Restaurants keep telling us they can't find runners, so I want a robot that carries food from the kitchen to the tables and brings the dishes back. Four trays, 10 kg on each. Every tray needs a flat area of at least 340 × 340 mm and 180 mm free up to the next one, and guests should be able to help themselves. It finds its own way at up to 1.2 m/s, shows whose tray is whose and notices when it's been emptied. Staff get a touchscreen they can use standing, and there's a bigger screen facing forward, because the adverts help pay for the robot. One charge has to last a 10-hour shift. We already have 48 V docks: their two contacts sit 103 and 136 mm above the floor, with an infrared beacon at 120.

The places are tight. Aisles are 700 mm and it must turn round in them. Keep it under 1,450 mm tall and 75 kg. Expect 20 mm door sills and ramps up to 10 degrees, with all trays full. Soup will go everywhere, so nothing electrical may get wet, and the trays must come off for washing. I want an emergency stop to IEC 60204-1 that halts it within 600 mm from full speed on the level. It mustn't roll away with the power off, yet staff must be able to push it clear, even with a flat battery.

We plan on 2,000 a year. Aim for 3,000 euros a robot to build, with the tooling spread over the first three years. How it's made and who makes it is up to you.

---

**What a ramp, a sill and a full load ask for**

I plan on 66 kg empty, so 106 kg with four full trays. On 10 degrees that pulls with 106 × 9.81 × sin 10° = 181 N. On two 140 mm drive wheels this is 6.3 N m each, plus rolling resistance. Each tray end carries about (10 + 1.7) × 9.81 / 2 = 57 N.

1. **Turning in a 700 mm aisle.** Two driven wheels on the centre line, run against each other, turn the robot on the spot. The widest sweep is at the head's lower corners, at a radius of 316 mm, or 632 mm across. With the wheels 180 mm further back, the same corners would sweep about 486 mm, and the aisle allows 350. Four twin-wheel castors carry the corners.

2. **Wheels that gain grip with the food.** A drive wheel on its own preloaded spring presses no harder when the trays are full. Set to about 260 N for the pair, it would need a friction of 181 / 260 = 0.70 on the full ramp.
   - I use one rocker a side instead, with the drive wheel behind the pivot and a front castor ahead of it. Of the payload's 392 N, the tyres get 392 × 198/294 × 62/158 = 104 N more, so about 360 N.
   - The friction needed facing downhill is then an estimated 0.58.
   - At the foot of a 10 degree ramp the wheel must drop 158 × tan 10° × 198/356 = 15.5 mm below the castors' line. The rocker's 9 degrees each way give 20.
   - An oil damper ends the travel. Its spring, 32 N, only keeps the pins quiet.

3. **Hub motors with brakes.** A geared motor would reach inboard under the arm, with a gearbox more to seal. A 48 V hub motor gives 8.5 N m continuously, against 6.3 plus rolling, and 23 at peak. At 985 degrees a second it runs 1.2 m/s.
   - A spring-applied brake of 9 N m holds each wheel without current.
   - A button on the hood lifts both brakes while it is held. With a flat battery, a 4 mm key through the skirt frees each motor.
   - The shaft's flats lie in a split aluminium clamp under the arm, so a wheel comes out from below.

4. **Trays held at both ends, open at both sides.** Trays cantilevered from one column would each load it with about 115 N × 0.2 m = 23 N m, and their free edges would sag. I put a wide column in front and a slim spine behind, so guests reach in from either side.
   - Trays sit 210 mm apart. The column has two aluminium uprights, the spine one, with steel cross beams.
   - Each tray hangs on two pins an end and is screwed metal to metal.
   - Its frame is 4 mm aluminium with two rails 50 mm wide. The full 98 N at mid-span gives 98 × 394 / 4 / 267 mm³ = 36 MPa. Steel of that thickness would weigh three times as much, high up.

5. **A scanner that sees all round.** On top, a lidar would look over the tables; in the front wall it would miss the rear. It stands in the middle of a 22 mm slot between base and body, z 222 to 244. Only four posts cross its view. The two rear ones are hollow and carry the cables. Depth cameras and sonars cover what lies outside its plane ahead.

6. **A stop that doesn't throw the soup.** Brakes that drop at once would pitch a tall load, so the stop is category 1. The drive slows at 1.5 m/s²: 1.2² / (2 × 1.5) = 0.48 m. The rear castors lift at an estimated 2.1 m/s² with the worst centred load. Power goes off and the brakes fall in after 1.4 s.

7. **Soup kept above the electronics.** The deck is closed over boards and computer, apart from sensor notches, posts and the lidar's hole. Lid and pan have upstands round the posts. Steel walls shut off the wheel wells. Each tray's hollow is sealed, with a dam at each end.

8. **A shift on one pack.** 48 V × 15 Ah = 720 Wh. At an estimated mean of 59 W, nine tenths of it last 11 hours. The pack lies behind the axle, against the weight of column and head, and slides out to the rear.

9. **Where the 3,000 euros decide.** Printing or hand-laying covers costs labour on every robot. Twenty-five moulded designs, at an assumed 30,000 euros a tool, come to 125 euros a robot over three years, so covers are moulded. The chassis is laser-cut sheet, which needs no tools of its own. One arm, one tray, one cradle side and one front lens serve every place they are used.

**How each family is made**

- Floor plate, deck and body plate: S235, 6, 4 and 5 mm, lasered and tapped. Flat outlines only, as for the hatch and the cross beams.
- Arms, brackets, wheel walls, battery cradle and the aluminium tray frames: lasered and bent, with bend radii and reliefs. The arm's seats are reamed in one jig so that the wheel runs true.
- Castor blocks: sawn flat bar, welded into the arms, then tapped.
- Pivot pins, pillars and front posts: turned. Wheel clamps and brass charging contacts: milled.
- Uprights and rear posts: extruded, sawn, tapped in their own ports.
- Covers, liners and trays: ABS, mostly 3 mm, trays 2 to 2.5, with draft. Lenses: milky polycarbonate.
- Panels: lasered acrylic. Pads and post collars: die-cut foam. Damper springs: coiled from spring steel. Power and control boards: our own, varnished.
- Bought: motors, dampers, castors, battery, servo drive, computers, lidar, cameras, sonars, screens, switches and connectors.

**Cables**

- Trunks rise through the rear posts, pass under the cradle floor and climb beside the column's uprights.
- Each motor cable makes one bow of 42 mm radius to a sealed socket under the hatch, and so follows its rocker.
- Two sprung contacts feed each tray's lights, so a tray lifts off without unplugging.

**Assembly**

1. Floor plate with brackets, wheel walls and pillars; then rockers, wheels and castors.
2. Battery cradle, boards, deck with posts, lid with its sensors.
3. Body plate with uprights, beams and pan, lowered onto the posts.
4. Lidar, then the hatch with computer and drive, from below.
5. Cradle sides, liners, floor, hood and head.
6. Trays, then the leg shells, front band and skirt.
7. Battery, contact bracket and rear band.

**Service**

- Battery: two screws free the rear band and two more the contact bracket.
- Computer and drive: six hatch screws. The lidar follows through the same opening.

**Check against the brief**

- 10 kg a tray: met, 36 MPa in the frame, or 72 if one rail has to take it all, where the alloy bears some 160.
- Tray area and height: met, flat for 396 × 380 mm across the middle, with room for the 340 mm square, and 200 mm to the next tray. Over the top tray the hood leans in at the front.
- 1.2 m/s: met. Finding its own way: sensors and computer are fitted, to be tested.
- 10 hours: 11 by calculation, to be tested. That is without the castor brakes, which may add no more than 5 W to the mean of 59. As this would leave only 0.9 × 720 / 64 = 10.1 hours, the shift has to be run with them fitted. An aged pack misses it: a tenth less charge leaves 9.1 hours, so the pack must grow, by how much has to be worked out.
- Turning in 700 mm: met with 632, so only 34 mm a side, and it has to stop near the aisle's middle first.
- Height and mass: met, 1,290 mm and 66 kg.
- Docks: heights met, contacts at 103 and 136 mm, receiver at 120; they must stay there when the floor plate rises. A full charge isn't shown: the pack needs 54.6 V plus a diode's drop. Please tell me what your docks deliver; if it is a plain 48 V, a charger that steps both up and down must go in, as the pack runs from 39 to 54.6 V.
- Guest functions: light strips mark each tray, an infrared sensor watches it, the touchscreen sits at 1.2 m and leans back 30 degrees, and the large screen faces forward. Telling an emptied tray from one with a flat plate left on it is to be tested.
- Stop within 600 mm: met by calculation on dry floors, 480 mm, if button and drive react within the 0.1 s that the other 120 mm allow, which has to be measured. On wet ones it has to be tested: the tyres need a friction of at least 106 × 1.5 / 360 = 0.44, and more as the load shifts forward. It is laid out as category 1; conformity to IEC 60204-1 is to be tested. With all the food 100 mm forward it may end leaning on its rockers' stops.
- No rolling away: met on dry floors with the food in the trays' middles, 9 against 6.3 N m. Missed on a wet 10 degree ramp, where the tyres slide. The castors must get spring-applied brakes too, lifted with the motors' and by hand without charge, but falling in a little later, as they could tip a full robot on the move: with every wheel held, a friction of tan 10° = 0.18 is enough. They add cost, need room where the boards lie over the rear castors, and have to be tried wet.
- Pushing clear: met, with or without charge.
- 20 mm sill: missed on wet floors, to be tested on dry ones. It needs a dry floor and a run-up, an estimated 0.8 m/s when full. Floors will be wet here, so the castors must grow, and arms and floor plate rise to clear them; the test has to show how far.
- 10 degree ramp, all trays full: missed, though the torque is there. Facing down, a load more than about 27 mm ahead of the trays' middles rocks it onto its skirt, and about 15 mm is enough during a stop. The pivots and front castors must move forward, and on ramps it must drive slower and stop more softly, until food 100 mm ahead no longer rocks it, there or on the level. How far has to be worked out, and may cost grip and turning room. In trials until then, only the two lowest trays are filled for such ramps, in the middle.
- Supply lost on the move: the brakes fall in at once. A top-heavy robot pitches, and on a ramp it may tip. It must never roll free, so the brakes stay spring-applied, but capacitors have to carry the drive and all brakes, the castors' too, through a controlled stop first. Their size has to be worked out.
- Spills: to be tested.
- Washing: the trays come off, but six screws each are slow, so quicker fasteners must replace them. It isn't shown that the lights in their hollows stay dry, or that ABS and sealant bear the heat: both need a trial at your dishwasher's temperature, which I still have to ask you for.
- 3,000 euros: not costed. Prices for bought units, pieces and assembly, with the changes above, have to be added up before release. Moulded covers, untooled sheet metal and shared pieces serve it.

You won't find the changes I ask for above in the model that follows. The new rockers, larger castors, castor brakes, capacitors, larger pack, tray fasteners and, if your docks call for it, the charger must be in it and tried before I release the robot.

design.py (build123d, millimetres) builds the pieces and their assembly, and ends with product, the parts list, where each made piece names the folder of its shop programs. Its other words: bodies: what moves as one, the first standing still; joins: how the copies of a body hold; joints: a tree, each at 0 in the pose drawn; holds_by: the pair that keeps a setting, or hand, or load; flexible: thin and springy; stops: copies that meet at the end of a range; loops: pins that close a linkage; rolls: how it runs on the floor; springs: their two ends; cables: drawn only; order: each copy with the way it comes from, and how far; show: about six seconds of the product at work; along: threaded on before the wire is fixed; in_place: wound, tied or threaded where it sits; carries: the load of its use; yearly: how many are made in a year; spec: the ratings, loads, sizes and flows of such a product; drives: what moves each axis; tools: tool points with their payload. Part 1 of 4:

FILE: design.py
"""Tray delivery robot: two hub motors and four castors under a U-shaped body with four trays and two screens. The front is -y, the left +x."""

import math
from functools import cache

from build123d import *


WALL = 3  # moulded covers
SEAM = 0.6  # between two covers
PLAY = 0.3  # round an inlay, a lens or a screen in its seat
DRAFT = math.tan(math.radians(1))
BOTH = (1, -1)  # left, right
FAR = 400  # cutters reach past every cover
SHOULDER_SCREWS = {3: (7, 4.2, 4), 4: (9, 5.4, 4.5)}  # head, shoulder, thread: the shoulder is one wall long and takes the tightening force
CUP_BORE, CUP_HOLE = 10, 6  # seats of the covers' shoulder screws
COLLAR_T, LID_COLLAR, PAN_COLLAR = 2, 4, 9  # upstands that keep spills out of the base

# Outlines in plan: half width, half length, centre of a corner (x, y), corner radius. The sides are arcs.
BASE_PLAN = (245, 263, 156, 178, 70)
TRAY_PLAN = (225, 200.8, 151, 138.8, 62)

# Base covers
SKIRT_Z, BAND_Z, LID_Z, LID_TOP = 27, 81, 200, 222
BAND_INSET, LID_INSET, SKIRT_LEDGE = 4, 24, 8
APRON_Z, APRON_Y = 131, (-229, -196)  # the lid's front apron: lower edge, and where that edge climbs
STRIPE_Z, STRIPE_LOW, STRIPE_END = (160, 176), 146, 196  # side trims and rear light
RECESS, INLAY = 1, 2  # depth of the seats for trims and lenses, and their thickness
SIDE_HOLE_Y, SKIRT_HOLE_Z, SKIRT_HOLE_D, TRIM_SCREW_Z = -22, 58, 8, 168
LIGHT_X, LIGHT_Z, LIGHT_SIZE = 131, 158, (70, 10)
SONAR_X, SONAR_Z, SONAR_D, SONAR_DEEP = (125, 155), 211, 14, 18
BUTTON_Z, BUTTON_D = 151, 16
CONTACT_Z, CONTACT_SIZE, CONTACT_SCREW_X, DOCK_EYE_Z, DOCK_EYE_D = (103, 136), (70, 9, 8), 22, 120, 8
CONTACT_CHAMFER, CONTACT_TAP = 1, (3, 4.8)
CONTACT_Y, CONTACT_PLAY, TERMINAL_WINDOW = 253.5, 0.8, (22, 7.6)  # the contacts' back, their room in the band, and the opening behind them
CARRIER_Y, CARRIER_GAP = CONTACT_Y - WALL, 0.5  # the carrier's back, and its distance from the band
SCOOP = ((198, 52, -251), (223, 80, -226))  # for the upward camera: z, half width, y of the back wall
SCOOP_Z, SCOOP_PANE, PANE_T, FIELD = 210, (84, 24), 1.5, ((54, 166, 9), (62, 193, 3))  # the upward camera's pane; the forward one's field: half width, z, corner
CAMERA_SIZE, CAMERA_Z, CAMERA_Y, CAMERA_SCREW_X = (80, 16, 22), 177, -230, 25
BRACKET_Z, BRACKET_SCREWS = 206, [(s * 30, -192) for s in BOTH]
SKIRT_SCREWS = [(s * 218, t * 92) for s in BOTH for t in BOTH] + [(0, t * 234) for t in BOTH]
BAND_SCREWS = [(s * x, y) for x, y in ((208, -112), (196, -170)) for s in BOTH]  # from below, into the deck
BAND_TONGUES = [(s * 208, y) for y in (30, 150) for s in BOTH]  # the rear band lies on the deck
TRIM_INSERT = (4, 7, 2.4)  # shank, head and its height
LID_GATE, LID_GATE_D = (0, 60, LID_TOP), 6  # the sprue is cut off level with the collars
LID_SCREWS = [(s * x, y) for x, y in ((98, -165), (72, 190)) for s in BOTH]

# Chassis
FLOOR_Z, FLOOR_T, DECK_Z, DECK_T, PLATE_Z, PLATE_T, PLATE_INSET = 96, 6, 192, 4, 260, 5, 14
FLOOR_TOP, DECK_TOP, PLATE_TOP = FLOOR_Z + FLOOR_T, DECK_Z + DECK_T, PLATE_Z + PLATE_T
PILLARS = [(s * x, y) for x, y in ((187, -112), (79, -74), (160, 91), (130, 216)) for s in BOTH]
PILLAR_D, TAP_DEPTH, TAP_DRILL = 14, 14, {3: 2.5, 4: 3.3, 5: 4.2, 6: 5}
FRONT_POSTS, FRONT_POST_D = [(s * 147, -174) for s in BOTH], 12
REAR_POST, REAR_POST_TURN, REAR_POST_SIZE, REAR_POST_VOID, REAR_PORT = (135, 153), 48, (60, 20), (28, 14), 22.5
POST_COLLAR, POST_COLLAR_T = ((34, 26, 6), (24, 12, 5)), 5  # foam round the cables where they leave a rear post: outside and inside, with their corners
# The battery lies behind the axle, against the weight of column and head, and slides out to the rear.
BATTERY_SIZE, BATTERY_Y, BATTERY_LEADS = (130, 188, 85), 228, (40, 170)  # its rear face, and x and z of the two leads there
PAD_SIZE, PAD_T, PAD_SQUEEZED, PAD_R, PAD_Z = (80, 26), 5, 3.4, 6, 162
CRADLE_T, CRADLE_FOOT, CRADLE_SCREW_X, CRADLE_LIP, CRADLE_EAR = 2, 86, 78, (50, 146), (112, 156)  # lip: half width, lower edge; ears: z
CRADLE_SCREWS = [(s * CRADLE_SCREW_X, y) for s in BOTH for y in (55, 205)]
DOOR_Z, DOOR_HALF, DOOR_SCREW_Z, DOOR_WINDOW = (90, 156), 50, 128, (60, 46)  # the contact bracket shuts the battery in
WELL_X, WELL_Y, GUARD_T, GUARD_GAP, GUARD_END = 90, 80, 1.5, 0.5, 229  # wheel wells and their walls
GUARD_FOOT, GUARD_SCREW = (30, 98), (198, 91)  # width and outer edge of a wall's feet
HATCH_AT, HATCH_SIZE, HATCH_LAP, HATCH_T = (0, -86), (120, 244), 12, 3  # the opening in the floor plate, and the plate under it that carries computer and drive
HATCH_SCREWS = [(s * (HATCH_SIZE[0] + HATCH_LAP) / 2, HATCH_AT[1] + 110 * k) for s in BOTH for k in (-1, 0, 1)]
MOTOR_SOCKETS, SOCKET_D, MOTOR_CABLE = [(s * 30, -87) for s in BOTH], 16, 6  # the motors are plugged into the hatch from below
LEAD_BEND, MOTOR_BEND = 3.5, 7  # in diameters: the radius of a fixed lead's bends, and of the bow in which a motor's cable follows its rocker
COMPUTER_AT, COMPUTER_SIZE, DRIVE_AT, DRIVE_SIZE = (0, -147), (116, 90, 48), (0, -27), (112, 90, 32)
UNIT_HOLES, UNIT_TAP = (100, 50), (4, 7)  # in the undersides of both
BOARD_T, BOARD_R, BOARD_LIFT = 1.6, 3, 14
POWER_AT, POWER_SIZE, POWER_HOLES = (149, 152), (116, 106), (106, 96)
CONTROL_AT, CONTROL_SIZE, CONTROL_HOLES = (-149, 152), (100, 64), (90, 54)
LIDAR_D, LIDAR_H, LIDAR_HOLES = 66, 50, 36
MOUNT_SIZE, MOUNT_T, MOUNT_HOLES = (100, 60), 3, (84, 44)  # the lidar comes down through deck and hatch on this plate

# Running gear
WHEEL_D, WHEEL_W, WHEEL_X = 140, 46, 184
AXLE_Z = WHEEL_D / 2
SHAFT_D, SHAFT_FLATS, SHAFT_BORE, SHAFT_END = 16, 12, 7.5, 103  # it lies in a split clamp under the arm
# Each arm is a rocker between a drive wheel and a front castor, so that the tyres take their share of the payload: 260 N empty, 360 N with 40 kg.
ARM_X, ARM_W, ARM_T, ARM_Y, ARM_Z = 128, 56, 4, (-188, 56), (88, 116)  # z: the web's underside and the flanges' edge
PIVOT_Y, PIVOT_Z, PIN_D, BUSH_D, BUSH_FLANGE = -96, 124, 10, 12, 1
PIVOT_EAR = (32, 8, 12)  # the flanges rise round the pivot: half length at foot and top, height over the pin
FORK_W, FORK_T, FORK_Y, FORK_TOP = ARM_W + 2 * BUSH_FLANGE + 1, 3, (-194, -84), 139  # inside the pivot bracket, a tunnel over the arm's slot in the floor plate
FORK_FOOT, FORK_SCREW_X, FORK_SCREW_Y = 51, 43, (PIVOT_Y, -180)
DOWEL_Y, DOWEL_D, DOWEL_L = -138, 4, 8  # two dowels aim each pivot bracket, and two each wheel clamp
CLAMP_SIZE, CLAMP_HOLES, CLAMP_GAP = (38, 46), (22, 30), 0.4
DAMPER_EYES, DAMPER_D = ((44, 104), (-52, 176)), 22  # y and z of its lower and upper eye, and its body
HANGER_L, HANGER_Z, HANGER_SCREW_X = 28, 164, 14  # the damper's bracket under the deck
SPRING_Z, SPRING_D, SPRING_WIRE, SPRING_FREE, SPRING_COILS = (42, 104), 28, 2.5, 74, 9  # from the lower eye; its 32 N only keep the pins from rattling
SWING = (-9, 9)  # a drive wheel goes 20 mm under and over the castors' floor; the foot of a 10 degree ramp takes 15
FRONT_CASTOR, REAR_CASTOR = (139, -173), (144, 183)
CASTORS = [(s * x, y) for x, y in (FRONT_CASTOR, REAR_CASTOR) for s in BOTH]
CASTOR_D, CASTOR_W, CASTOR_TREAD, CASTOR_TRAIL, CASTOR_STEM, CASTOR_COLLAR, CASTOR_HOOD = 75, 62, 21, 15, 25, 4, (80, 50)
CASTOR_Z = ARM_Z[0]  # a front stem clamps the arm's web to its block, a rear one the floor plate to its nut
STEM_D, STEM_PITCH, CASTOR_WASHER = 12, 1.75, (24, 13.5)  # M12; outside and bore of the washer DIN 7989 between a rear castor and the floor plate
WELD_NUT, WELD_HOLE = (19, 10, 14.8, 1.4), 15  # DIN 929 M12: flats, height, pilot and its height; its hole
BLOCK_SIZE, BLOCK_BEVEL = (ARM_W - 2 * ARM_T - 1, 30, 12), 20  # a flat bar across the arm leads a step's blow on the front castor into both flanges

# Body
BODY_INSET, PAN_Z, BODY_Z, SILL_Z, DECKING_Z = 8, 244, 262, 303, 313
EDGE_R, SILL_INSET = 10, 17  # the white edge, and where the dark floor begins
LINER_Y, SPLIT_Y, SIDE_Y = 202, 218, 180  # tray face of the legs; dark to white; ends of the cradle's sides
LEG_DRAFT = math.tan(math.radians(2))
LINER_X, LINER_Z = 178, 287  # where the liners end under the floor
COLUMN = (126, 84, 1100, 0)  # half width, radius of the flare, top, radius of the top corners
SPINE = (94, 100, 1126, 55)
HOOD_Z = 1045  # seam between column and hood
PANEL_X, PANEL_Y, PANEL_T, PANEL_Z, RAMP_Z = 99, -246, 2, 395, 350  # the sunk front of the column
SCREEN_SIZE, SCREEN_Z = (194, 345), 768.5
GRILLE_Z, GRILLE_PITCH, GRILLE_COLUMNS, GRILLE_ROWS = 403, 8.5, 22, [d for d in (3.5, 3, 2.5, 2) for _ in range(3)]  # the lower panel's holes grow toward its foot
SPEAKERS, SPEAKER_D = [(s * 28, 435) for s in BOTH], 50  # behind the grille
DRAINS, DRAIN_D = [(s * 205, t * 40) for s in BOTH for t in BOTH], 8  # the pan empties onto the lid's edge
CUP_Y = 231  # where the liners' screw cups meet the shells' bosses
COLUMN_SCREWS = [(s * 110, z) for z in (430, 735, 945, 1028) for s in BOTH]
SPINE_SCREWS = [(s * 72, z) for z in (420, 735, 945) for s in BOTH]
PAN_SCREWS = [(s * 170, t * 90) for s in BOTH for t in BOTH]
DECKING_SCREWS = [(s * 120, t * 75) for s in BOTH for t in BOTH]
CAP_HEAD, CAP_SHANK = (15, 1), (11.8, 4)  # silicone caps shut their wells: diameter, height
SIDE_SCREW_X, SIDE_SCREW_Y = 213, 115

# Frame
UPRIGHT_SIZE, UPRIGHT_X, UPRIGHT_PORT, COLUMN_TOP, SPINE_TOP = (40, 20), 80, 13, 1078, 1040
SLOT, SLOT_LIP, SLOT_DEEP, SLOT_ROOM = 5.2, 1.8, 6.6, 11  # groove of the 20 series, slot 5
BEAM_T, BEAM_SCREW, BEAM_SINK, BEAM_STANDOFF = 5, 20, 11.2, 7.1  # standoffs M5 reach through the liner, so that a tray is clamped metal on metal
BEAM_Y = LINER_Y + WALL
UPRIGHT_Y = BEAM_Y + BEAM_T + UPRIGHT_SIZE[1] / 2
UPRIGHTS = [(s * UPRIGHT_X, -UPRIGHT_Y) for s in BOTH] + [(0, UPRIGHT_Y)]
HUB_Z, HUB_T, HUB_LIFT = 512, 2, 6  # plate of the trays' control board, whose plugs face the column's shell
NECK_T, NECK_Z, NECK_WING, NECK_END, NECK_SCREW_Z = 3, 1032, 1050, 126, (1042, 1066)
TONGUE_HALF, TONGUE_END = 50, -110  # the neck bracket reaches under the stop button
NECK_WINDOW = (100, 36)  # wider than the holes in the hood, so that no lead touches steel
TRUNK_X, TRUNK_Y, TIE_Z, TIE_SIZE = 57, -216, (440, 660, 880), (3.6, 1.2)
NECK_Y = -UPRIGHT_Y - UPRIGHT_SIZE[1] / 2

# Hood and head
LEAN, BEND_Z, BEND_R, HOOD_TOP, HOOD_TIP, TIP_RISE = 30, 1092, 40, 1243, -94, 8
HOOD_CORNER = 14  # radius of the hood's upper bend, on the line between dark and white
HOOD_PULL = 20  # the hood leaves its mould so many degrees off upright
HOOD_FLOOR = -PANEL_Y - SPLIT_Y  # the hood's sunk face above the line between dark and white
HOOD_SCREW_X, HOOD_SCREW_Z, HOOD_SCREW_S = 110, 1060, 62
STOP_Y, STOP_D, STOP_COLLAR = -124, 16, (42, 28, 7)  # the white cone under the button: foot, top, height
PUSH_X = 36  # the flush button that frees the brakes while it is held
HEAD_PLAN, HEAD_RIM, HEAD_DEEP, HEAD_S = (143, 98, 98, 50, 43), 22, 55, 83
HEAD_WALL, FACE_T, TOUCH_SIZE, EYE_Y = 2.5, 1.5, (236, 138), -80
HEAD_BOX, HEAD_FLARE, HEAD_BOLTS = (176, 128), 4, (120, 68)
PORT_AT, PORT_SIZE, PORT_COVER = (-45, -32), (16, 8), (22, 12, 1)  # service port in the top of the head's box: x, z
HEAD_PORTS, HEAD_CABLE = (-32, 0, 32), 28  # the closed head is plugged through these from inside the hood
HEAD_SCREWS = [(s * 131, 0) for s in BOTH] + [(0, t * 89) for t in BOTH] + [(s * 119, t * 77) for s in BOTH for t in BOTH]
INTERFACE_SIZE, INTERFACE_HOLES, INTERFACE_Z = (156, 104), (146, 94), -38

# Trays
TRAY_Z = [340 + 210 * k for k in range(4)]
TRAY_WALL, TRAY_FLOOR, TRAY_RIM, TRAY_HUMP, TRAY_FLANGE = 2.5, 10, 12, 20, 35
TRAY_SCREW_X, TRAY_SCREW_Z, TRAY_LIGHT = (-68, 0, 68), 24, (98, 13)
FRAME_T, FRAME_X, FRAME_BAR, FRAME_WING, UNDER_T = 4, 82, 50, 172, 2  # the frames are of aluminium, to be washed and to keep the weight low
RIB_T, DAM_X, DAM_Y = 1.4, 130, 187  # a dam shuts the tray's hollow at each end; the room of the screws beyond it is open below and drains
FRAME_Z = TRAY_FLOOR - TRAY_WALL - FRAME_T
LEAD_Z = (UNDER_T + FRAME_Z) / 2  # the tray's flat lead
PLUG_SIZE, PLUG_Z, PLUG_PIN_X, PLUG_GAP = (20, 8), LEAD_Z + 2, 4, 0.5  # two sprung contacts in the column's liner feed a tray's lights
SHIM_T, SHIM_X, SHIM_Z = 1, 80, (14, 34)  # a shim of 0.5, 1 or 1.5, bonded to the frame, fills the play at each end of a tray
FRAME_Y = LINER_Y - SHIM_T
PEG_X, PEG_D, PEG_L, PEG_MOUTH = 34, 6, 14, 10  # a tray hangs on two pins at each end, which also locate the liner
SENSOR_Z, SENSOR_D, SENSOR_SIZE = 64, 6, (20, 12, 3)  # an infrared sensor looks across each tray from the column


# ---------------------------------------------------------------- sketches and plain bodies

def at(origin, up=(0, 0, 1), along=None):
    """A place whose z points along up."""
    return Location(Plane(origin, x_dir=along or ((0, 1, 0) if abs(up[0]) > 0.9 else (1, 0, 0)), z_dir=up))


def across(y):
    """The plane at y, with x to the left and z up; it faces the front."""
    return Plane.XZ.offset(-y)


def bends(points, closed=True):
    """Lines through points; a third number rounds that corner."""
    runs, spots = [], [Vector(*p[:2]) for p in points]
    for k, corner in enumerate(spots):
        radius = points[k][2] if len(points[k]) > 2 else 0
        if not radius:
            runs.append((corner, None, corner))
            continue
        back, on = (spots[k - 1] - corner).normalized(), (spots[(k + 1) % len(spots)] - corner).normalized()
        half = math.radians(back.get_angle(on)) / 2
        runs.append((corner + back * radius / math.tan(half), corner + (back + on).normalized() * radius * (1 / math.sin(half) - 1), corner + on * radius / math.tan(half)))
    edges = []
    for k, (start, middle, end) in enumerate(runs):
        if middle is not None:
            edges.append(Edge.make_three_point_arc(start, middle, end))
        following = runs[(k + 1) % len(runs)][0]
        if (closed or k + 1 < len(runs)) and (following - end).length > 1e-6:
            edges.append(Edge.make_line(end, following))
    return Wire(edges)


def polygon(points):
    return Face(bends(points))


def mirrored(points):
    """The outline that points make with their mirror image in x."""
    return polygon(points + [(-p[0], *p[1:]) for p in points[::-1]])


def oblong(width, height, radius=0, centre=(0, 0)):
    return polygon([(centre[0] + s * width / 2, centre[1] + t * height / 2, radius) for s, t in ((1, -1), (1, 1), (-1, 1), (-1, -1))])


def grid(size, centre=(0, 0)):
    return [(centre[0] + s * size[0] / 2, centre[1] + t * size[1] / 2) for s in BOTH for t in BOTH]


def bow(reach, corner, span, radius):
    """Radius of a bowed side."""
    rise = reach - corner - radius
    return (rise**2 + span**2) / (2 * rise) + radius if rise > 1e-6 else math.inf


def plan(shape, inset):
    """An outline in plan, drawn in by inset: four bowed sides and four corners."""
    half_x, half_y, x, y, radius = shape
    first = math.asin(y / (bow(half_x, x, y, radius) - radius))
    last = math.pi / 2 - math.asin(x / (bow(half_y, y, x, radius) - radius))
    start, middle, end = [(x + (radius - inset) * math.cos(a), y + (radius - inset) * math.sin(a)) for a in (first, (first + last) / 2, last)]
    edges = []
    for s in BOTH:
        for run in (((start[0], -start[1]), (half_x - inset, 0), start), (start, middle, end), (end, (0, half_y - inset), (-end[0], end[1])), [(-u, v) for u, v in (end, middle, start)]):
            a, b, c = [Vector(s * u, s * v) for u, v in run]
            edges.append(Edge.make_line(a, c) if (b - (a + c) / 2).length < 1e-6 else Edge.make_three_point_arc(a, b, c))
    return Face(Wire(edges))


def ruled(faces):
    with BuildPart() as body:
        loft(faces, ruled=True)
    return body.part


def tub(shape, rows):
    """A solid on an outline in plan, through rows of (z, inset)."""
    return ruled([Plane.XY.offset(z) * plan(shape, inset) for z, inset in rows])


def bar(plane, face, start, end):
    """A sketch on a plane, extruded from start to end along the plane's normal."""
    with BuildPart() as body:
        extrude(plane.offset(start) * face, amount=end - start, dir=plane.z_dir)
    return body.part


def block(x, y, z):
    return Solid.make_box(x[1] - x[0], y[1] - y[0], z[1] - z[0], Plane((x[0], y[0], z[0])))


def turned(points, place=Location()):
    """An outline of (radius, z), revolved about the z of a place."""
    with BuildPart() as body:
        revolve(Plane.XZ * polygon(points), Axis.Z)
    return place * body.part


def peg(place, d, start, end, d_end=None):
    return turned([(0, start), (d / 2, start), ((d_end or d) / 2, end), (0, end)], place)


def cup(place, depth, bore, hole, floor=WALL):
    """A sunk screw seat whose foot stands on a place: its outside, and what is cored out of it."""
    mouth = bore / 2 + (depth + 1 - floor) * DRAFT
    return (peg(place, bore + 4, 0, depth - 1, 2 * mouth + 4),
            turned([(0, -1), (hole / 2, -1), (hole / 2, floor), (bore / 2, floor), (mouth, depth + 1), (0, depth + 1)], place))


def boss(place, height, d, hole, depth):
    """A screw boss that hangs from a place: its outside, and its cored hole."""
    return peg(place, d, 0, -height, d + 2 * height * DRAFT), peg(place, hole, 1, -depth, hole - depth * DRAFT)


def collar(place, size, radius, foot, top):
    """An upstand from the middle of a level wall at foot, round an oblong hole: its outside, and the hole."""
    def outline(z, grow):
        return Plane.XY.offset(z) * (place * oblong(size[0] + 2 * grow, size[1] + 2 * grow, radius + grow))

    lean = (top - foot + WALL) * DRAFT
    return ruled([outline(foot, COLLAR_T + 2 * lean), outline(top, COLLAR_T + lean)]), ruled([outline(foot - WALL / 2 - 0.5, 0), outline(top + 1, lean)])


def round_collar(centre, d, foot, top):
    return collar(Pos(*centre), (d, d), d / 2, foot, top)


def strip(points, thickness, radius):
    """Section of a bent sheet. points run along the face that has the metal on its left; radius is the inside of each bend."""
    ways = [(Vector(*b) - Vector(*a)).normalized() for a, b in zip(points, points[1:])]
    near, far = [], []
    for k, point in enumerate(points):
        before, after = ways[max(k - 1, 0)], ways[min(k, len(ways) - 1)]
        turn = before.cross(after).Z
        other = Vector(*point) + Vector(-before.Y - after.Y, before.X + after.X) * thickness / (1 + before.dot(after))
        near.append((*point, radius + thickness * (turn > 0) if abs(turn) > 1e-6 else 0))
        far.append((other.X, other.Y, radius + thickness * (turn < 0) if abs(turn) > 1e-6 else 0))
    return polygon(near + far[::-1])


def bores(places, d, start=-FAR, end=FAR):
    return [peg(p if isinstance(p, Location) else Pos(*p), d, start, end) for p in places]


def one(solid):
    """A plain body as a piece."""
    with BuildPart() as piece:
        add(solid)
    return piece.part


# ---------------------------------------------------------------- base covers

FRONT_R = bow(BASE_PLAN[1], BASE_PLAN[3], BASE_PLAN[2], BASE_PLAN[4])
SIDE_R = bow(BASE_PLAN[0], BASE_PLAN[2], BASE_PLAN[3], BASE_PLAN[4])
LID_SLOPE = math.atan2(LID_INSET - BAND_INSET - (LID_Z - BAND_Z) * DRAFT, LID_TOP - LID_Z)  # from upright


def band_inset(z):
    return BAND_INSET + (z - BAND_Z) * DRAFT


def round_front(x):
    """Swings what lies at the middle of the base's front along its bow, to x."""
    centre = FRONT_R - BASE_PLAN[1]
    return Pos(0, centre) * Rot(Z=math.degrees(math.asin(x / FRONT_R))) * Pos(0, -centre)


def on_wall(z, end=-1):
    """A place on the middle of the base's front (-1) or rear (1) wall, facing out."""
    return at((0, end * (BASE_PLAN[1] - band_inset(z)), z), (0, end, DRAFT))


def on_side(side, z, proud=0, y=SIDE_HOLE_Y):
    """A place on the base's left (1) or right (-1) wall, facing out."""
    turn = math.asin(y / SIDE_R)
    reach = SIDE_R - band_inset(z) + proud
    return at((side * (BASE_PLAN[0] - SIDE_R + reach * math.cos(turn)), reach * math.sin(turn), z), (side * math.cos(turn), math.sin(turn), DRAFT), (-side * math.sin(turn), math.cos(turn), 0))


def sonar_place(x):
    """A sonar looks straight ahead, level; it is rolled so that its slanted bezel lies in the lid's chamfer."""
    seat = Plane(round_front(x) * at((0, band_inset(LID_Z) + (SONAR_Z - LID_Z) * math.tan(LID_SLOPE) - BASE_PLAN[1], SONAR_Z), (0, -math.cos(LID_SLOPE), math.sin(LID_SLOPE))))
    return at(seat.origin, (0, -1, 0), (seat.z_dir.Z, 0, -seat.z_dir.X))


SCOOP_SLOPE = math.atan2(SCOOP[1][0] - SCOOP[0][0], SCOOP[1][2] - SCOOP[0][2])
SCOOP_FACE = Pos(0, SCOOP[0][2] + (SCOOP_Z - SCOOP[0][0]) / math.tan(SCOOP_SLOPE), SCOOP_Z) * Rot(X=math.degrees(SCOOP_SLOPE))
SONARS = [sonar_place(s * x) for s in BOTH for x in SONAR_X]
FRONT_LIGHTS = [(round_front(s * LIGHT_X) * on_wall(LIGHT_Z) * Pos(Z=-RECESS / 2)).position.X for s in BOTH]
REAR_POSTS = [Pos(s * REAR_POST[0], REAR_POST[1]) * Rot(Z=90 - s * (90 - REAR_POST_TURN)) for s in BOTH]
REAR_PORTS = [tuple((post * Pos(s * REAR_PORT, 0)).position)[:2] for post in REAR_POSTS for s in BOTH]


@cache
def base_wall(depth):
    """All that lies more than depth inside the upright wall of the base."""
    return tub(BASE_PLAN, [(z, band_inset(z) + depth) for z in (BAND_Z - 10, LID_Z + 10)])


def base_layer(cutter, outer, inner):
    """The part of a cutter that lies between two depths of the base's wall."""
    return (cutter if outer is None else cutter & base_wall(outer)) - base_wall(inner)


def post_collars(foot, top):
    """Ways for the four posts through lid and pan."""
    return [round_collar(p, FRONT_POST_D + 2, foot, top) for p in FRONT_POSTS] + [collar(p, (REAR_POST_SIZE[0] + 2, REAR_POST_SIZE[1] + 2), 7, foot, top) for p in REAR_POSTS]


@cache
def skirt_room():
    return tub(BASE_PLAN, [(SKIRT_Z - 1, WALL - DRAFT), (BAND_Z - WALL, WALL + (BAND_Z - WALL - SKIRT_Z) * DRAFT)])


def skirt_cups():
    return [cup(at((x, y, FLOOR_Z), (0, 0, -1)), FLOOR_Z - BAND_Z + WALL, CUP_BORE, CUP_HOLE) for x, y in SKIRT_SCREWS]


@cache
def skirt_blank():
    with BuildPart() as skirt:
        add(tub(BASE_PLAN, [(SKIRT_Z, 0), (BAND_Z - 1.5, (BAND_Z - 1.5 - SKIRT_Z) * DRAFT), (BAND_Z, 2.4)]))
        add(skirt_room(), mode=Mode.SUBTRACT)
        with BuildSketch(Plane.XY.offset(BAND_Z - WALL)):  # the top is open but for a ledge and six lugs
            add(plan(BASE_PLAN, SKIRT_LEDGE))
            for x, y in SKIRT_SCREWS:
                with Locations(Location((x * 1.04, y) if x else (x, y * 1.04), 0 if x else 90)):
                    SlotOverall(42, 24, mode=Mode.SUBTRACT)
        extrude(amount=WALL, mode=Mode.SUBTRACT)
        add([outside for outside, _ in skirt_cups()])
        add([core for _, core in skirt_cups()], mode=Mode.SUBTRACT)
    return skirt.part


SKIRT_HOLES = [on_side(s, SKIRT_HOLE_Z, 3) for s in BOTH]


def make_skirt():
    with BuildPart() as skirt:
        add(skirt_blank())
        add(bores(SKIRT_HOLES, SKIRT_HOLE_D, -6, 3), mode=Mode.SUBTRACT)
    return skirt.part


def below_lid(lift=0):
    """What lies under the line between the white band and the dark lid."""
    return bar(Plane.YZ, polygon([(-FAR, 0), (FAR, 0), (FAR, LID_Z + lift), (APRON_Y[1] - lift, LID_Z + lift, 18), (APRON_Y[0] - lift, APRON_Z + lift, 18), (-FAR, APRON_Z + lift)]), -FAR, FAR)


def stripe(side, less=0):
    """The side trim's outline, through the side of the base."""
    low, high, drop = STRIPE_Z[0] + less, STRIPE_Z[1] - less, STRIPE_LOW + less
    shape = polygon([(-135 + 2 * less, low, 1), (5, low, 6), (27, drop, 6), (188, drop, 6), (203, low, 6), (240, low), (240, high), (-122 + less, high, 3)])
    return bar(Plane.YZ, shape, *sorted((side * (STRIPE_END + less), side * FAR)))


def rear_light(less=0):
    return block((less - STRIPE_END, STRIPE_END - less), (200, FAR), (STRIPE_Z[0] + less, STRIPE_Z[1] - less))


def rear_openings():
    """Windows for the rear light, the charging contacts and the docking receiver."""
    shapes = [oblong(108, 7, 3.5, (x, sum(STRIPE_Z) / 2)) for x in (-116, 0, 116)]
    for (width, height), z in [(CONTACT_SIZE[:2], z) for z in CONTACT_Z] + [((DOCK_EYE_D, DOCK_EYE_D), DOCK_EYE_Z)]:
        shapes.append(oblong(width + 2 * CONTACT_PLAY, height + 2 * CONTACT_PLAY, height / 2 + CONTACT_PLAY, (0, z)))
    return [bar(Plane.XZ, shape, -FAR, -225) for shape in shapes]


def band_side(end):
    """The room of the band's front (-1) or rear (1) half."""
    return bar(Plane.YZ, polygon([(end * PLAY / 2 - BAND_Z * DRAFT, 0), (end * FAR, 0), (end * FAR, FAR), (end * PLAY / 2 + (FAR - BAND_Z) * DRAFT, FAR)]), -FAR, FAR)


@cache
def band_half(end):
    """The front half is screwed under the deck; the rear one slides onto the deck and is held by the trims' two screws."""
    lugs, level = (BAND_SCREWS, DECK_Z - WALL) if end < 0 else (BAND_TONGUES, DECK_TOP)
    with BuildPart() as band:
        add(base_wall(0))
        add(base_wall(WALL), mode=Mode.SUBTRACT)
        add(tub(BASE_PLAN, [(level + rise, band_inset(level) + WALL - rise * DRAFT) for rise in (0, 20)]), mode=Mode.SUBTRACT)  # above the lugs the draft turns round
        add(below_lid() & band_side(end) & block((-FAR, FAR), (-FAR, FAR), (BAND_Z + SEAM, FAR)), mode=Mode.INTERSECT)
        with BuildSketch(Plane.XY.offset(level)):
            with Locations(*[(math.copysign(abs(x) + 13, x), y) for x, y in lugs]):
                SlotOverall(46, 20)
            add(plan(BASE_PLAN, band_inset(level) + 1), mode=Mode.INTERSECT)
            if end < 0:
                with Locations(*lugs):
                    Circle(CUP_HOLE / 2 + PLAY, mode=Mode.SUBTRACT)
        extrude(amount=WALL)
        add(base_layer(stripe(1) + rear_light() + stripe(-1), None, RECESS), mode=Mode.SUBTRACT)
        add(rear_openings(), mode=Mode.SUBTRACT)
    return band.part


TRIM_SCREWS = [on_side(s, TRIM_SCREW_Z, INLAY - RECESS) for s in BOTH]


def make_front_band():
    with BuildPart() as band:
        add(band_half(-1))
        add(bores(TRIM_SCREWS, TRIM_INSERT[0], -6, 1), mode=Mode.SUBTRACT)
    return band.part


def make_rear_band():
    return one(band_half(1))


def trim_blank(side):
    return one(base_layer(stripe(side, PLAY), RECESS - INLAY, RECESS))


def side_trim(side):
    with BuildPart() as trim:
        add(trim_blank(side))
        add(bores([TRIM_SCREWS[side < 0]], 3.4, -6, 1), mode=Mode.SUBTRACT)
    return trim.part


def make_left_trim():
    return side_trim(1)


def make_right_trim():
    with BuildPart() as trim:
        add(side_trim(1))
        mirror(about=Plane.YZ, mode=Mode.REPLACE)
    return trim.part


def make_rear_lens():  # one colour to its edges
    return one(base_layer(rear_light(PLAY), RECESS - INLAY, RECESS))


def make_front_lens():
    return one(base_layer(bar(Plane.XZ, oblong(*LIGHT_SIZE, LIGHT_SIZE[1] / 2, (0, LIGHT_Z)), 200, FAR), RECESS - INLAY, RECESS))


def camera_field(less=0):
    """The sunk field round the forward camera, through the front of the base."""
    return bar(Plane.XZ, mirrored([(half - less, z + s * less, radius - less) for s, (half, z, radius) in zip(BOTH, FIELD)]), 230, FAR)


def make_front_pane():
    return one(base_layer(camera_field(PLAY), RECESS - INLAY, RECESS))


def make_scoop_pane():
    with BuildPart() as pane:
        with BuildSketch():
            RectangleRounded(*SCOOP_PANE, 4)
        extrude(amount=PANE_T)
    return pane.part


def make_front_light_strip():
    return one(base_layer(block((-36, 36), (-FAR, -200), (LIGHT_Z - 5, LIGHT_Z + 5)), WALL, WALL + 1.5))


def make_rear_light_strip():
    return one(base_layer(block((-175, 175), (200, FAR), (STRIPE_Z[0] + 2, STRIPE_Z[1] - 2)), WALL, WALL + 1.5))


def make_contact_carrier():
    with BuildPart() as carrier:
        with BuildSketch(across(CARRIER_Y)):
            with Locations((0, sum(CONTACT_Z) / 2)):
                RectangleRounded(CONTACT_SIZE[0] + 12, CONTACT_Z[1] - CONTACT_Z[0] + 20, 5)
        extrude(amount=-8, taper=1)
        add(base_wall(WALL + CARRIER_GAP), mode=Mode.INTERSECT)
        with BuildSketch(across(CONTACT_Y)):  # pockets that locate the contacts
            with Locations(*[(0, z) for z in CONTACT_Z]):
                SlotOverall(CONTACT_SIZE[0] + 0.4, CONTACT_SIZE[1] + 0.4)
        extrude(amount=-8, taper=-1, mode=Mode.SUBTRACT)
        with BuildSketch(across(CARRIER_Y)):  # each lead's terminal lies on the brass itself
            with Locations(*[(0, z) for z in CONTACT_Z]):
                RectangleRounded(*TERMINAL_WINDOW, 2)
                with GridLocations(2 * CONTACT_SCREW_X, 0, 2, 1):
                    Circle(SHOULDER_SCREWS[3][1] / 2 + 0.2)
        extrude(amount=-WALL, mode=Mode.SUBTRACT)
        add(peg(at((0, CARRIER_Y, DOCK_EYE_Z), (0, 1, 0)), DOCK_EYE_D + 0.1, 0, 8, DOCK_EYE_D + 0.1 + 16 * DRAFT), mode=Mode.SUBTRACT)
    return carrier.part


@cache
def lid_body(depth):
    """The lid's outer body, or what lies depth inside it."""
    knee = depth * math.tan(LID_SLOPE / 2)
    rows = [(APRON_Z - 10 - depth, band_inset(APRON_Z - 10 - depth) + depth), (LID_Z + 1 - knee, band_inset(LID_Z + 1 - knee) + depth)]
    rows.append((LID_TOP - depth, band_inset(LID_Z) + (LID_TOP - depth - LID_Z) * math.tan(LID_SLOPE) + depth / math.cos(LID_SLOPE)))
    with BuildPart() as body:
        add(tub(BASE_PLAN, rows))
        scoop = zip(SCOOP, (-depth, 0), (0.4 * depth, 1.4 * depth))
        loft([Plane.XY.offset(z + drop) * mirrored([(half + grow, -300), (half + grow, y + grow, 8)]) for (z, half, y), drop, grow in scoop], ruled=True, mode=Mode.SUBTRACT)
    return body.part


def lid_windows():
    """Windows of the two depth cameras and the front lights, and the holes of power button and sonars."""
    shapes = [oblong(72, 11, 4, (0, SCOOP_Z)), oblong(72, 11, 4, (0, CAMERA_Z)), oblong(BUTTON_D + 0.4, BUTTON_D + 0.4, BUTTON_D / 2 + 0.2, (0, BUTTON_Z))]
    shapes += [oblong(LIGHT_SIZE[0] - 8, 5, 2.5, (x, LIGHT_Z)) for x in FRONT_LIGHTS]
    return [bar(Plane.XZ, shape, 224, FAR) for shape in shapes] + [peg(sonar, SONAR_D + 0.1, -12, 60, SONAR_D + 0.1 + 72 * DRAFT) for sonar in SONARS]


def lid_seats():
    """Seats of the two lenses and of the forward camera's pane."""
    shapes = [oblong(LIGHT_SIZE[0] + 2 * PLAY, LIGHT_SIZE[1] + 2 * PLAY, LIGHT_SIZE[1] / 2 + PLAY, (x, LIGHT_Z)) for x in FRONT_LIGHTS]
    return [bar(Plane.XZ, shape, 230, FAR) for shape in shapes] + [camera_field()]


def scoop_seat():
    """Seat of the upward camera's pane; its walls are level, as the mould's slide draws."""
    shape = oblong(SCOOP_PANE[0] + 2 * PLAY, (SCOOP_PANE[1] + 2 * PLAY) * math.sin(SCOOP_SLOPE) + RECESS * math.cos(SCOOP_SLOPE), 3, (0, SCOOP_Z))
    return bar(Plane.XZ, shape, 224, FAR) & SCOOP_FACE * block((-FAR, FAR), (-FAR, FAR), (-RECESS, FAR))


def lid_cups():
    return [cup(Pos(x, y, DECK_TOP), LID_TOP - DECK_TOP, CUP_BORE, CUP_HOLE) for x, y in LID_SCREWS]


def lid_collars():
    span = LID_TOP - WALL / 2, LID_TOP + LID_COLLAR
    return post_collars(*span) + [round_collar((0, 0), LIDAR_D + 4, *span)]


def make_lid():
    bosses = [boss(at((x, y, BRACKET_Z), (0, 0, -1)), LID_TOP - BRACKET_Z - 1, 6.5, 2.3, 12) for x, y in BRACKET_SCREWS]
    with BuildPart() as lid:
        add(lid_body(0))
        add([lid_body(WALL), below_lid(SEAM)], mode=Mode.SUBTRACT)
        add([outside for outside, _ in lid_cups() + lid_collars() + bosses] + [peg(Pos(*LID_GATE), LID_GATE_D, 0, LID_COLLAR, LID_GATE_D - 2 * LID_COLLAR * DRAFT)])
        add([core for _, core in lid_cups() + lid_collars() + bosses], mode=Mode.SUBTRACT)
        add([base_layer(seat, None, RECESS) for seat in lid_seats()] + [scoop_seat()], mode=Mode.SUBTRACT)
        add(lid_windows(), mode=Mode.SUBTRACT)
    return lid.part


# ---------------------------------------------------------------- cradle, column and spine

def leg_profile(leg, inset):
    """A leg seen from the front: upright sides that flare into the cradle."""
    half, flare, top, corner = leg
    sill = SILL_Z - (SPLIT_Y - SIDE_Y) * LEG_DRAFT
    return mirrored([(300, 200), (300, sill - inset), (half - inset, sill - inset, flare + inset), (half - inset, top - inset, corner and corner - inset)])


@cache
def leg_body(leg, end, depth):
    """The white body at the front (-1) or the rear (1), or what lies depth inside it."""
    with BuildPart() as body:
        loft([across(end * y) * leg_profile(leg, depth + (y - SPLIT_Y) * LEG_DRAFT) for y in (SIDE_Y - 10 - depth, 280)], ruled=True)
        add(tub(BASE_PLAN, [(PAN_Z - depth, BODY_INSET + depth), (1200, BODY_INSET + depth)]), mode=Mode.INTERSECT)
        wall = plan(BASE_PLAN, BODY_INSET + depth).outer_wire()
        rim = [e for e in body.edges() if e.bounding_box().min.Z > BODY_Z + 20 and wall.distance_to((e.position_at(0.5).X, e.position_at(0.5).Y, 0)) < 0.01]
        fillet([e for e in rim if leg[3] or e.bounding_box().min.Z < HOOD_Z], EDGE_R - depth)
        if end < 0:  # the sunk front, with a ramp at its foot
            sunk = [(PANEL_Y + PANEL_T + depth, PANEL_X, PANEL_Z, 14), (-258 + depth, PANEL_X + 2, RAMP_Z, 28)]
            loft([across(y) * mirrored([(half + depth, z - depth / 2, r + depth), (half + depth, 1200)]) for y, half, z, r in sunk], ruled=True, mode=Mode.SUBTRACT)
    return body.part


@cache
def dark_zone():
    """Where the dark liners and the floor take the place of the white shells."""
    with BuildPart() as zone:
        with BuildSketch(Plane.XY.offset(LINER_Z - 2)):
            Rectangle(2 * FAR, 2 * LINER_Y)
            Rectangle(2 * (LINER_X + SEAM), 2 * SPLIT_Y)
            add(plan(BASE_PLAN, SILL_INSET), mode=Mode.INTERSECT)
        extrude(amount=1000)
    return zone.part


def leg_shell(leg, end, top, screws, cored):
    bosses = [boss(at((x, end * CUP_Y, z), (0, -end, 0)), 30, 6.2, 2.3, cored) for x, z in screws]
    with BuildPart() as shell:
        add(leg_body(leg, end, 0))
        add(leg_body(leg, end, WALL), mode=Mode.SUBTRACT)
        add([outside & leg_body(leg, end, WALL / 2) for outside, _ in bosses])
        with BuildSketch(Plane.XY.offset(BODY_Z)):  # a lip backs the flared foot against the body plate's edge
            add(plan(BASE_PLAN, BODY_INSET + WALL / 2))
            add(plan(BASE_PLAN, PLATE_INSET - PLAY), mode=Mode.SUBTRACT)
        extrude(amount=SEAM + 2)
        add([core for _, core in bosses] + [dark_zone()], mode=Mode.SUBTRACT)
        add(block((-FAR, FAR), sorted((end * (SIDE_Y + SEAM), end * FAR)), (BODY_Z + SEAM, top)), mode=Mode.INTERSECT)
    return shell.part


@cache
def column_blank():
    with BuildPart() as shell:
        add(leg_shell(COLUMN, -1, HOOD_Z, COLUMN_SCREWS, 13.5))
        with BuildSketch(across(-235)):
            with Locations((0, SCREEN_Z)):
                RectangleRounded(SCREEN_SIZE[0] + 2 * PLAY, SCREEN_SIZE[1] + 2 * PLAY, 1)
            with Locations(*SPEAKERS):
                Circle(SPEAKER_D / 2 - 4)
        extrude(amount=30, mode=Mode.SUBTRACT)
    return shell.part


SPRUE_HOLE, SPRUE_HOLE_D = at((0, PANEL_Y + PANEL_T, SCREEN_Z - SCREEN_SIZE[1] / 2 - 14), (0, -1, 0)), 10


def make_column_shell():
    with BuildPart() as shell:
        add(column_blank())
        add(bores([SPRUE_HOLE], SPRUE_HOLE_D, -WALL - 1, 1), mode=Mode.SUBTRACT)
    return shell.part


def make_spine_shell():
    return leg_shell(SPINE, 1, 1200, SPINE_SCREWS, 17.5)


@cache
def liner_body(leg, end, depth):
    """A leg's dark liner, with a chamfer round its tray face, or what lies depth inside it."""
    rows = [(SPLIT_Y + depth, depth), (LINER_Y + 6 + 0.4 * depth, 1 + depth), (LINER_Y + depth, 7 + 0.4 * depth)]
    return ruled([across(end * y) * leg_profile(leg, inset) for y, inset in rows])


def liner_cups(end, screws):
    return [cup(at((x, end * CUP_Y, z), (0, -end, 0)), CUP_Y - LINER_Y, 6.6, 3.2, 2) for x, z in screws]


def leg_liner(leg, end, top, screws, leads):
    with BuildPart() as liner:
        add(liner_body(leg, end, 0))
        add(liner_body(leg, end, WALL), mode=Mode.SUBTRACT)
        add(block((-LINER_X, LINER_X), (SEAM - SPLIT_Y, SPLIT_Y - SEAM), (LINER_Z, top)), mode=Mode.INTERSECT)
        add([outside for outside, _ in liner_cups(end, screws)])
        add([core for _, core in liner_cups(end, screws)], mode=Mode.SUBTRACT)
        with BuildSketch(across(end * LINER_Y)):
            with Locations(*[(x, z + TRAY_SCREW_Z) for z in TRAY_Z for x in TRAY_SCREW_X]):
                Circle(BEAM_STANDOFF / 2 + 1)
            with Locations(*[(s * PEG_X, TRAY_Z[0] + TRAY_SCREW_Z) for s in BOTH]):  # the lowest pins set its height, the others let it grow
                Circle((PEG_D + PLAY) / 2)
            with Locations(*[(s * PEG_X, z + TRAY_SCREW_Z) for z in TRAY_Z[1:] for s in BOTH]):
                SlotOverall(PEG_D + 3, PEG_D + PLAY, rotation=90)
            if leads:
                with Locations(*[(0, z + SENSOR_Z) for z in TRAY_Z]):
                    Circle((SENSOR_D + PLAY) / 2)
                with Locations(*[(0, z + PLUG_Z) for z in TRAY_Z]):
                    RectangleRounded(*PLUG_SIZE, 3)
        extrude(amount=WALL + 1, both=True, mode=Mode.SUBTRACT)
    return liner.part


def make_column_liner():
    return leg_liner(COLUMN, -1, HOOD_Z, COLUMN_SCREWS, True)


def make_spine_liner():
    return leg_liner(SPINE, 1, 1200, SPINE_SCREWS, False)


@cache
def pan_body(depth):
    rise = BODY_Z - PAN_Z
    return tub(BASE_PLAN, [(PAN_Z + depth, BODY_INSET + rise + 0.4 * depth), (BODY_Z + 1 + depth, BODY_INSET - 1 + 0.4 * depth)])


def pan_cups():
    return [cup(at((x, y, PLATE_Z), (0, 0, -1)), PLATE_Z - PAN_Z, CUP_BORE, CUP_HOLE) for x, y in PAN_SCREWS]


def pan_collars():
    return post_collars(PAN_Z + WALL / 2, PAN_Z + WALL + PAN_COLLAR)


def make_cradle_pan():
    with BuildPart() as pan:
        add(pan_body(0))
        add(pan_body(WALL), mode=Mode.SUBTRACT)
        add(block((-FAR, FAR), (-FAR, FAR), (0, BODY_Z)), mode=Mode.INTERSECT)
        add([outside for outside, _ in pan_cups() + pan_collars()])
        add([core for _, core in pan_cups() + pan_collars()], mode=Mode.SUBTRACT)
        with BuildSketch(Plane.XY.offset(PAN_Z)):
            with Locations(*DRAINS):
                Circle(DRAIN_D / 2)
        extrude(amount=WALL, mode=Mode.SUBTRACT)
    return pan.part


@cache
def side_body(depth):
    with BuildPart() as body:
        extrude(Plane.XY.offset(PAN_Z - depth) * plan(BASE_PLAN, BODY_INSET + depth), amount=SILL_Z - PAN_Z, dir=(0, 0, 1))
        fillet(body.edges().group_by(Axis.Z)[-1], EDGE_R - depth)
    return body.part


SIDE_HOLES = [at((SIDE_SCREW_X, s * SIDE_SCREW_Y, PLATE_TOP), (0, 0, -1)) for s in BOTH]


@cache
def side_blank():
    with BuildPart() as side:
        add(side_body(0))
        add([side_body(WALL), dark_zone()], mode=Mode.SUBTRACT)
        add(block((0, FAR), (-SIDE_Y, SIDE_Y), (BODY_Z + SEAM, FAR)), mode=Mode.INTERSECT)
        with BuildSketch(Plane.XY.offset(PLATE_TOP - 1)) as lugs:  # the screws' shoulders stand in their holes
            for s in BOTH:
                add(polygon([(SIDE_SCREW_X - 8, s * SIDE_SCREW_Y - 8, 2), (240, s * SIDE_SCREW_Y - 12), (240, s * SIDE_SCREW_Y + 12), (SIDE_SCREW_X - 8, s * SIDE_SCREW_Y + 8, 2)]))
            add(plan(BASE_PLAN, BODY_INSET + 1), mode=Mode.INTERSECT)
        wedge = polygon([(SIDE_SCREW_X + 4 + u, PLATE_TOP + z + rise * u * 0.6 * DRAFT) for u, z, rise in ((-14, 0.08, -1), (28, 0.08, -1), (28, WALL, 1), (-14, WALL, 1))])
        add(extrude(lugs.sketch, amount=WALL + 2, mode=Mode.PRIVATE) & bar(Plane.XZ, wedge, -FAR, FAR))
    return side.part


def make_cradle_side():
    with BuildPart() as side:
        add(side_blank())
        add(bores(SIDE_HOLES, CUP_HOLE, -WALL - 1, 1), mode=Mode.SUBTRACT)
    return side.part


@cache
def decking_body(depth):
    """The dark floor of the cradle, or what lies depth inside it."""
    rows = [(SILL_Z - 6 - depth, depth), (SILL_Z + 1 - 0.4 * depth, 0.2 + depth), (DECKING_Z - depth, 9 + 0.4 * depth)]
    with BuildPart() as body:
        add(tub(BASE_PLAN, [(z, SILL_INSET + SEAM + inset) for z, inset in rows]))
        add(bar(Plane.YZ, mirrored([(LINER_Y - SEAM - depth, SILL_Z - 12), (LINER_Y - SEAM - 0.5 - depth, DECKING_Z + 2)]), -FAR, FAR), mode=Mode.INTERSECT)
    return body.part


def decking_cups():
    return [cup(Pos(x, y, PLATE_TOP), DECKING_Z - PLATE_TOP, CUP_BORE, CUP_HOLE) for x, y in DECKING_SCREWS]


def make_cradle_floor():
    with BuildPart() as floor:
        add(decking_body(0))
        add(decking_body(WALL), mode=Mode.SUBTRACT)
        add([outside for outside, _ in decking_cups()])
        add([core for _, core in decking_cups()], mode=Mode.SUBTRACT)
    return floor.part


# ---------------------------------------------------------------- hood

SLOPE = at((0, -SPLIT_Y, BEND_Z), (0, -math.cos(math.radians(LEAN)), math.sin(math.radians(LEAN))))  # y up the hood's slope, z out of it
HOOD_PLACE = Pos(0, -SPLIT_Y, BEND_Z) * Rot(X=HOOD_PULL)
HEAD_PLACE = SLOPE * Pos(0, HEAD_S, HOOD_FLOOR + HEAD_DEEP)
STOP_PLACE = Pos(0, STOP_Y, HOOD_TOP)
PUSH_PLACE = STOP_PLACE * Pos(X=PUSH_X)
HOOD_BUTTONS = [STOP_PLACE, PUSH_PLACE]

STOP_SEAT = STOP_PLACE * Pos(Z=STOP_COLLAR[2])
HOOD_PORTS = [SLOPE * Pos(x, HEAD_S, HOOD_FLOOR) for x in HEAD_PORTS]
HEAD_BOLT_PLACES = [SLOPE * Pos(x, y, HOOD_FLOOR) for x, y in grid(HEAD_BOLTS, (0, HEAD_S))]
HOOD_SCREWS = [SLOPE * Pos(s * HOOD_SCREW_X, HOOD_SCREW_S, LINER_Y - SPLIT_Y) * Rot(X=180) for s in BOTH]


def hood_line(top, radius, rise):
    """The hood seen from the side: up, back along the slope, and over to the tip."""
    y = (top - BEND_Z) * math.tan(math.radians(LEAN)) - SPLIT_Y
    return [(-SPLIT_Y, HOOD_Z - 10), (-SPLIT_Y, BEND_Z, BEND_R), (y, top, radius), (HOOD_TIP + 20, top + (HOOD_TIP + 20 - y) * math.tan(math.radians(rise)))]


SHELL_LINE, SPLIT_LINE = hood_line(HOOD_TOP - HOOD_FLOOR, HOOD_CORNER, 0), hood_line(HOOD_TOP - HOOD_FLOOR + 3, 24, TIP_RISE)


def along_hood(section, line):
    with BuildPart() as body:
        sweep(Plane.XY.offset(line[0][1]) * section, Plane.YZ * bends(line, closed=False))
    return body.part


def under_split(gap):
    """All that lies on the tray side of the line between white and dark, moved gap toward the trays."""
    line = [(p[0] + gap, p[1] - gap, *p[2:]) for p in SPLIT_LINE]
    y, z = line[-1]
    return bar(Plane.YZ, polygon([(line[0][0], HOOD_Z - FAR), *line[1:-1], (y + FAR, z + FAR * math.tan(math.radians(TIP_RISE))), (y + FAR, HOOD_Z - FAR)]), -FAR, FAR)


@cache
def hood_body(depth):
    """The white hood, or what lies depth inside it."""
    half, lean = COLUMN[0] - depth, math.tan(math.radians(HOOD_PULL + 5))
    with BuildSketch() as section:
        add(mirrored([(half + 6 * LEG_DRAFT, 6 + depth / 3 - SPLIT_Y), (half - 60 * LEG_DRAFT, -60 - SPLIT_Y)]))
        add(plan(BASE_PLAN, BODY_INSET + depth), mode=Mode.INTERSECT)
        fillet([v for v in section.vertices() if v.Y < -SPLIT_Y and abs(v.X) > PANEL_X], EDGE_R - depth)
        add(mirrored([(PANEL_X + depth, PANEL_Y + depth), (PANEL_X + depth + 2, PANEL_Y + depth - 14)]), mode=Mode.SUBTRACT)
    tip = HOOD_TIP - 1.1 * depth
    with BuildPart() as body:
        add(along_hood(section.sketch.face(), SHELL_LINE))
        add(bar(Plane.YZ, polygon([(tip + 30 * lean, HOOD_TOP - 48), (0, HOOD_TOP - 48), (0, HOOD_TOP + 22), (tip - 40 * lean, HOOD_TOP + 22)]), -FAR, FAR), mode=Mode.SUBTRACT)
    return body.part


@cache
def hood_blank():
    with BuildPart() as hood:
        add(hood_body(0))
        add([hood_body(WALL), under_split(0), block((-FAR, FAR), (-FAR, 0), (0, HOOD_Z + SEAM))], mode=Mode.SUBTRACT)
    return hood.part


def make_hood_shell():
    holes = bores(HEAD_BOLT_PLACES, 4.5, -5, 1) + bores(HOOD_PORTS, HEAD_CABLE, -5, 1) + bores(HOOD_BUTTONS, STOP_D + 0.2, -5, 1)
    with BuildPart() as hood:
        add(HOOD_PLACE.inverse() * hood_blank())
        add([HOOD_PLACE.inverse() * hole for hole in holes], mode=Mode.SUBTRACT)
    return hood.part


def make_stop_collar():
    (foot, top, high), r = STOP_COLLAR, STOP_D / 2 + 0.2
    return one(turned([(r + 0.2, 0), (r + 2, 0), (r + 2.2, high - 2), (top / 2 - 1, high - 2), (foot / 2 - 2.5, 0), (foot / 2, 0), (foot / 2 - 0.1, 0.8), (top / 2, high, 3), (r, high)]))


@cache
def hood_liner_body(depth):
    half = COLUMN[0]
    section = mirrored([(half - depth + 0.3, -SPLIT_Y - 3 - depth / 3), (half - 1 - depth, -LINER_Y - 6 - 0.4 * depth), (half - 7 - 0.4 * depth, -LINER_Y - depth)])
    tip = HOOD_TIP - SEAM - depth
    with BuildPart() as body:
        add(along_hood(section, SPLIT_LINE))
        add(bar(Plane.YZ, polygon([(tip, HOOD_TOP), (tip, HOOD_TOP - 24), (tip - 16, HOOD_TOP - 44), (0, HOOD_TOP - 44), (0, HOOD_TOP)]), -FAR, FAR), mode=Mode.SUBTRACT)
    return body.part


def hood_cups():
    return [cup(at((s * HOOD_SCREW_X, NECK_Y, HOOD_SCREW_Z), (0, 1, 0)), -NECK_Y - LINER_Y, 8.2, 3.6, 2) for s in BOTH]


@cache
def hood_liner_blank():
    with BuildPart() as liner:
        add(hood_liner_body(0))
        add([hood_liner_body(WALL), block((-FAR, FAR), (-FAR, 0), (0, HOOD_Z + SEAM))], mode=Mode.SUBTRACT)
        add(under_split(SEAM), mode=Mode.INTERSECT)
        add([outside for outside, _ in hood_cups()])
        add([core for _, core in hood_cups()], mode=Mode.SUBTRACT)
    return liner.part


def make_hood_liner():
    with BuildPart() as liner:
        add(hood_liner_blank())
        with Locations(*HOOD_SCREWS):
            CounterSinkHole(1.7, 3.4, 5, 90)
    return liner.part


# ---------------------------------------------------------------- head: the face is z = 0

def head_outline(z, inset):
    """The head's outline at z; it narrows toward the face."""
    inset += (z + HEAD_RIM) * DRAFT
    return Plane.XY.offset(z) * plan(HEAD_PLAN, inset)


def make_head_rim():
    ledge = -FACE_T - HEAD_WALL
    bosses = [boss(at((x, y, HEAD_WALL - HEAD_RIM), (0, 0, -1)), HEAD_RIM - HEAD_WALL + ledge + 1, 6.2, 2.3, 14) for x, y in HEAD_SCREWS]
    with BuildPart() as rim:
        loft([head_outline(-HEAD_RIM, 0), head_outline(0, 0)], ruled=True)
        fillet(rim.edges().group_by(Axis.Z)[-1], 1.2)
        loft([head_outline(-HEAD_RIM, HEAD_WALL), head_outline(ledge, HEAD_WALL)], ruled=True, mode=Mode.SUBTRACT)
        extrude(head_outline(0, 2), amount=FACE_T, dir=(0, 0, -1), mode=Mode.SUBTRACT)  # seat of the face plate
        add([outside for outside, _ in bosses])
        add([core for _, core in bosses], mode=Mode.SUBTRACT)
        with BuildSketch():
            RectangleRounded(TOUCH_SIZE[0] + 2 * PLAY, TOUCH_SIZE[1] + 2 * PLAY, 2)
        extrude(amount=ledge, mode=Mode.SUBTRACT)
        add(bores([(0, EYE_Y)], 6.3, ledge, 0), mode=Mode.SUBTRACT)
    return rim.part


def make_face_plate():
    with BuildPart() as plate:
        with BuildSketch():
            add(head_outline(0, 2 + PLAY))
            RectangleRounded(TOUCH_SIZE[0] + 2 * PLAY, TOUCH_SIZE[1] + 2 * PLAY, 2, mode=Mode.SUBTRACT)
            with Locations((0, EYE_Y)):
                Circle(3.4, mode=Mode.SUBTRACT)
        extrude(amount=FACE_T)
    return plate.part


@cache
def head_box(depth):
    """The raised middle of the head's back, or what lies depth inside it."""
    rows = [(depth - HEAD_DEEP, -depth), (0.5 + depth - HEAD_RIM, HEAD_FLARE - depth)]
    return ruled([Plane.XY.offset(z) * oblong(HEAD_BOX[0] + 2 * grow, HEAD_BOX[1] + 2 * grow, 14 + grow) for z, grow in rows])


HEAD_LEAN = HEAD_FLARE / (HEAD_DEEP - HEAD_RIM + 0.5)
PORT = at((PORT_AT[0], HEAD_BOX[1] / 2 + (PORT_AT[1] + HEAD_DEEP) * HEAD_LEAN, PORT_AT[1]), (0, 1, -HEAD_LEAN))


def port_window():
    return bar(Plane.XZ, oblong(*PORT_SIZE, 2, PORT_AT), -FAR, 0) - head_box(HEAD_WALL)


def make_head_back():
    floor = HEAD_WALL - HEAD_DEEP
    bosses = [boss(Pos(x, y, INTERFACE_Z), INTERFACE_Z - floor + 1, 6.2, 2.3, 13) for x, y in grid(INTERFACE_HOLES)]
    with BuildPart() as back:
        extrude(head_outline(-HEAD_RIM, HEAD_WALL + PLAY), amount=HEAD_WALL, dir=(0, 0, 1))
        add(head_box(0))
        add(head_box(HEAD_WALL), mode=Mode.SUBTRACT)
        add([outside for outside, _ in bosses] + [peg(Pos(x, y, floor), 10, -1, 9, 9.6) for x, y in grid(HEAD_BOLTS)])
        add([core for _, core in bosses] + bores(grid(HEAD_BOLTS), 5, -HEAD_DEEP, floor + 7), mode=Mode.SUBTRACT)  # for M4 heat-set inserts
        add(bores(HEAD_SCREWS, 3.2) + bores([(x, 0) for x in HEAD_PORTS], HEAD_CABLE) + [port_window()], mode=Mode.SUBTRACT)
    return back.part


def make_upper_panel():
    foot = SCREEN_Z + SCREEN_SIZE[1] / 2 + SEAM
    with BuildPart() as panel:
        with BuildSketch():
            with Locations((0, (foot + HOOD_Z) / 2)):
                RectangleRounded(2 * (PANEL_X - SEAM), HOOD_Z - foot, 0.5)
        extrude(amount=PANEL_T)
    return panel.part


def make_lower_panel():
    with BuildPart() as panel:
        with BuildSketch():
            add(mirrored([(PANEL_X - SEAM, PANEL_Z + SEAM, 14), (PANEL_X - SEAM, SCREEN_Z - SCREEN_SIZE[1] / 2 - SEAM, 0.5)]))
            for row, d in enumerate(GRILLE_ROWS):
                with Locations((0, GRILLE_Z + row * GRILLE_PITCH)):
                    with GridLocations(GRILLE_PITCH, 0, GRILLE_COLUMNS - 2 * (row == 0), 1):
                        Circle(d / 2, mode=Mode.SUBTRACT)
        extrude(amount=PANEL_T)
    return panel.part
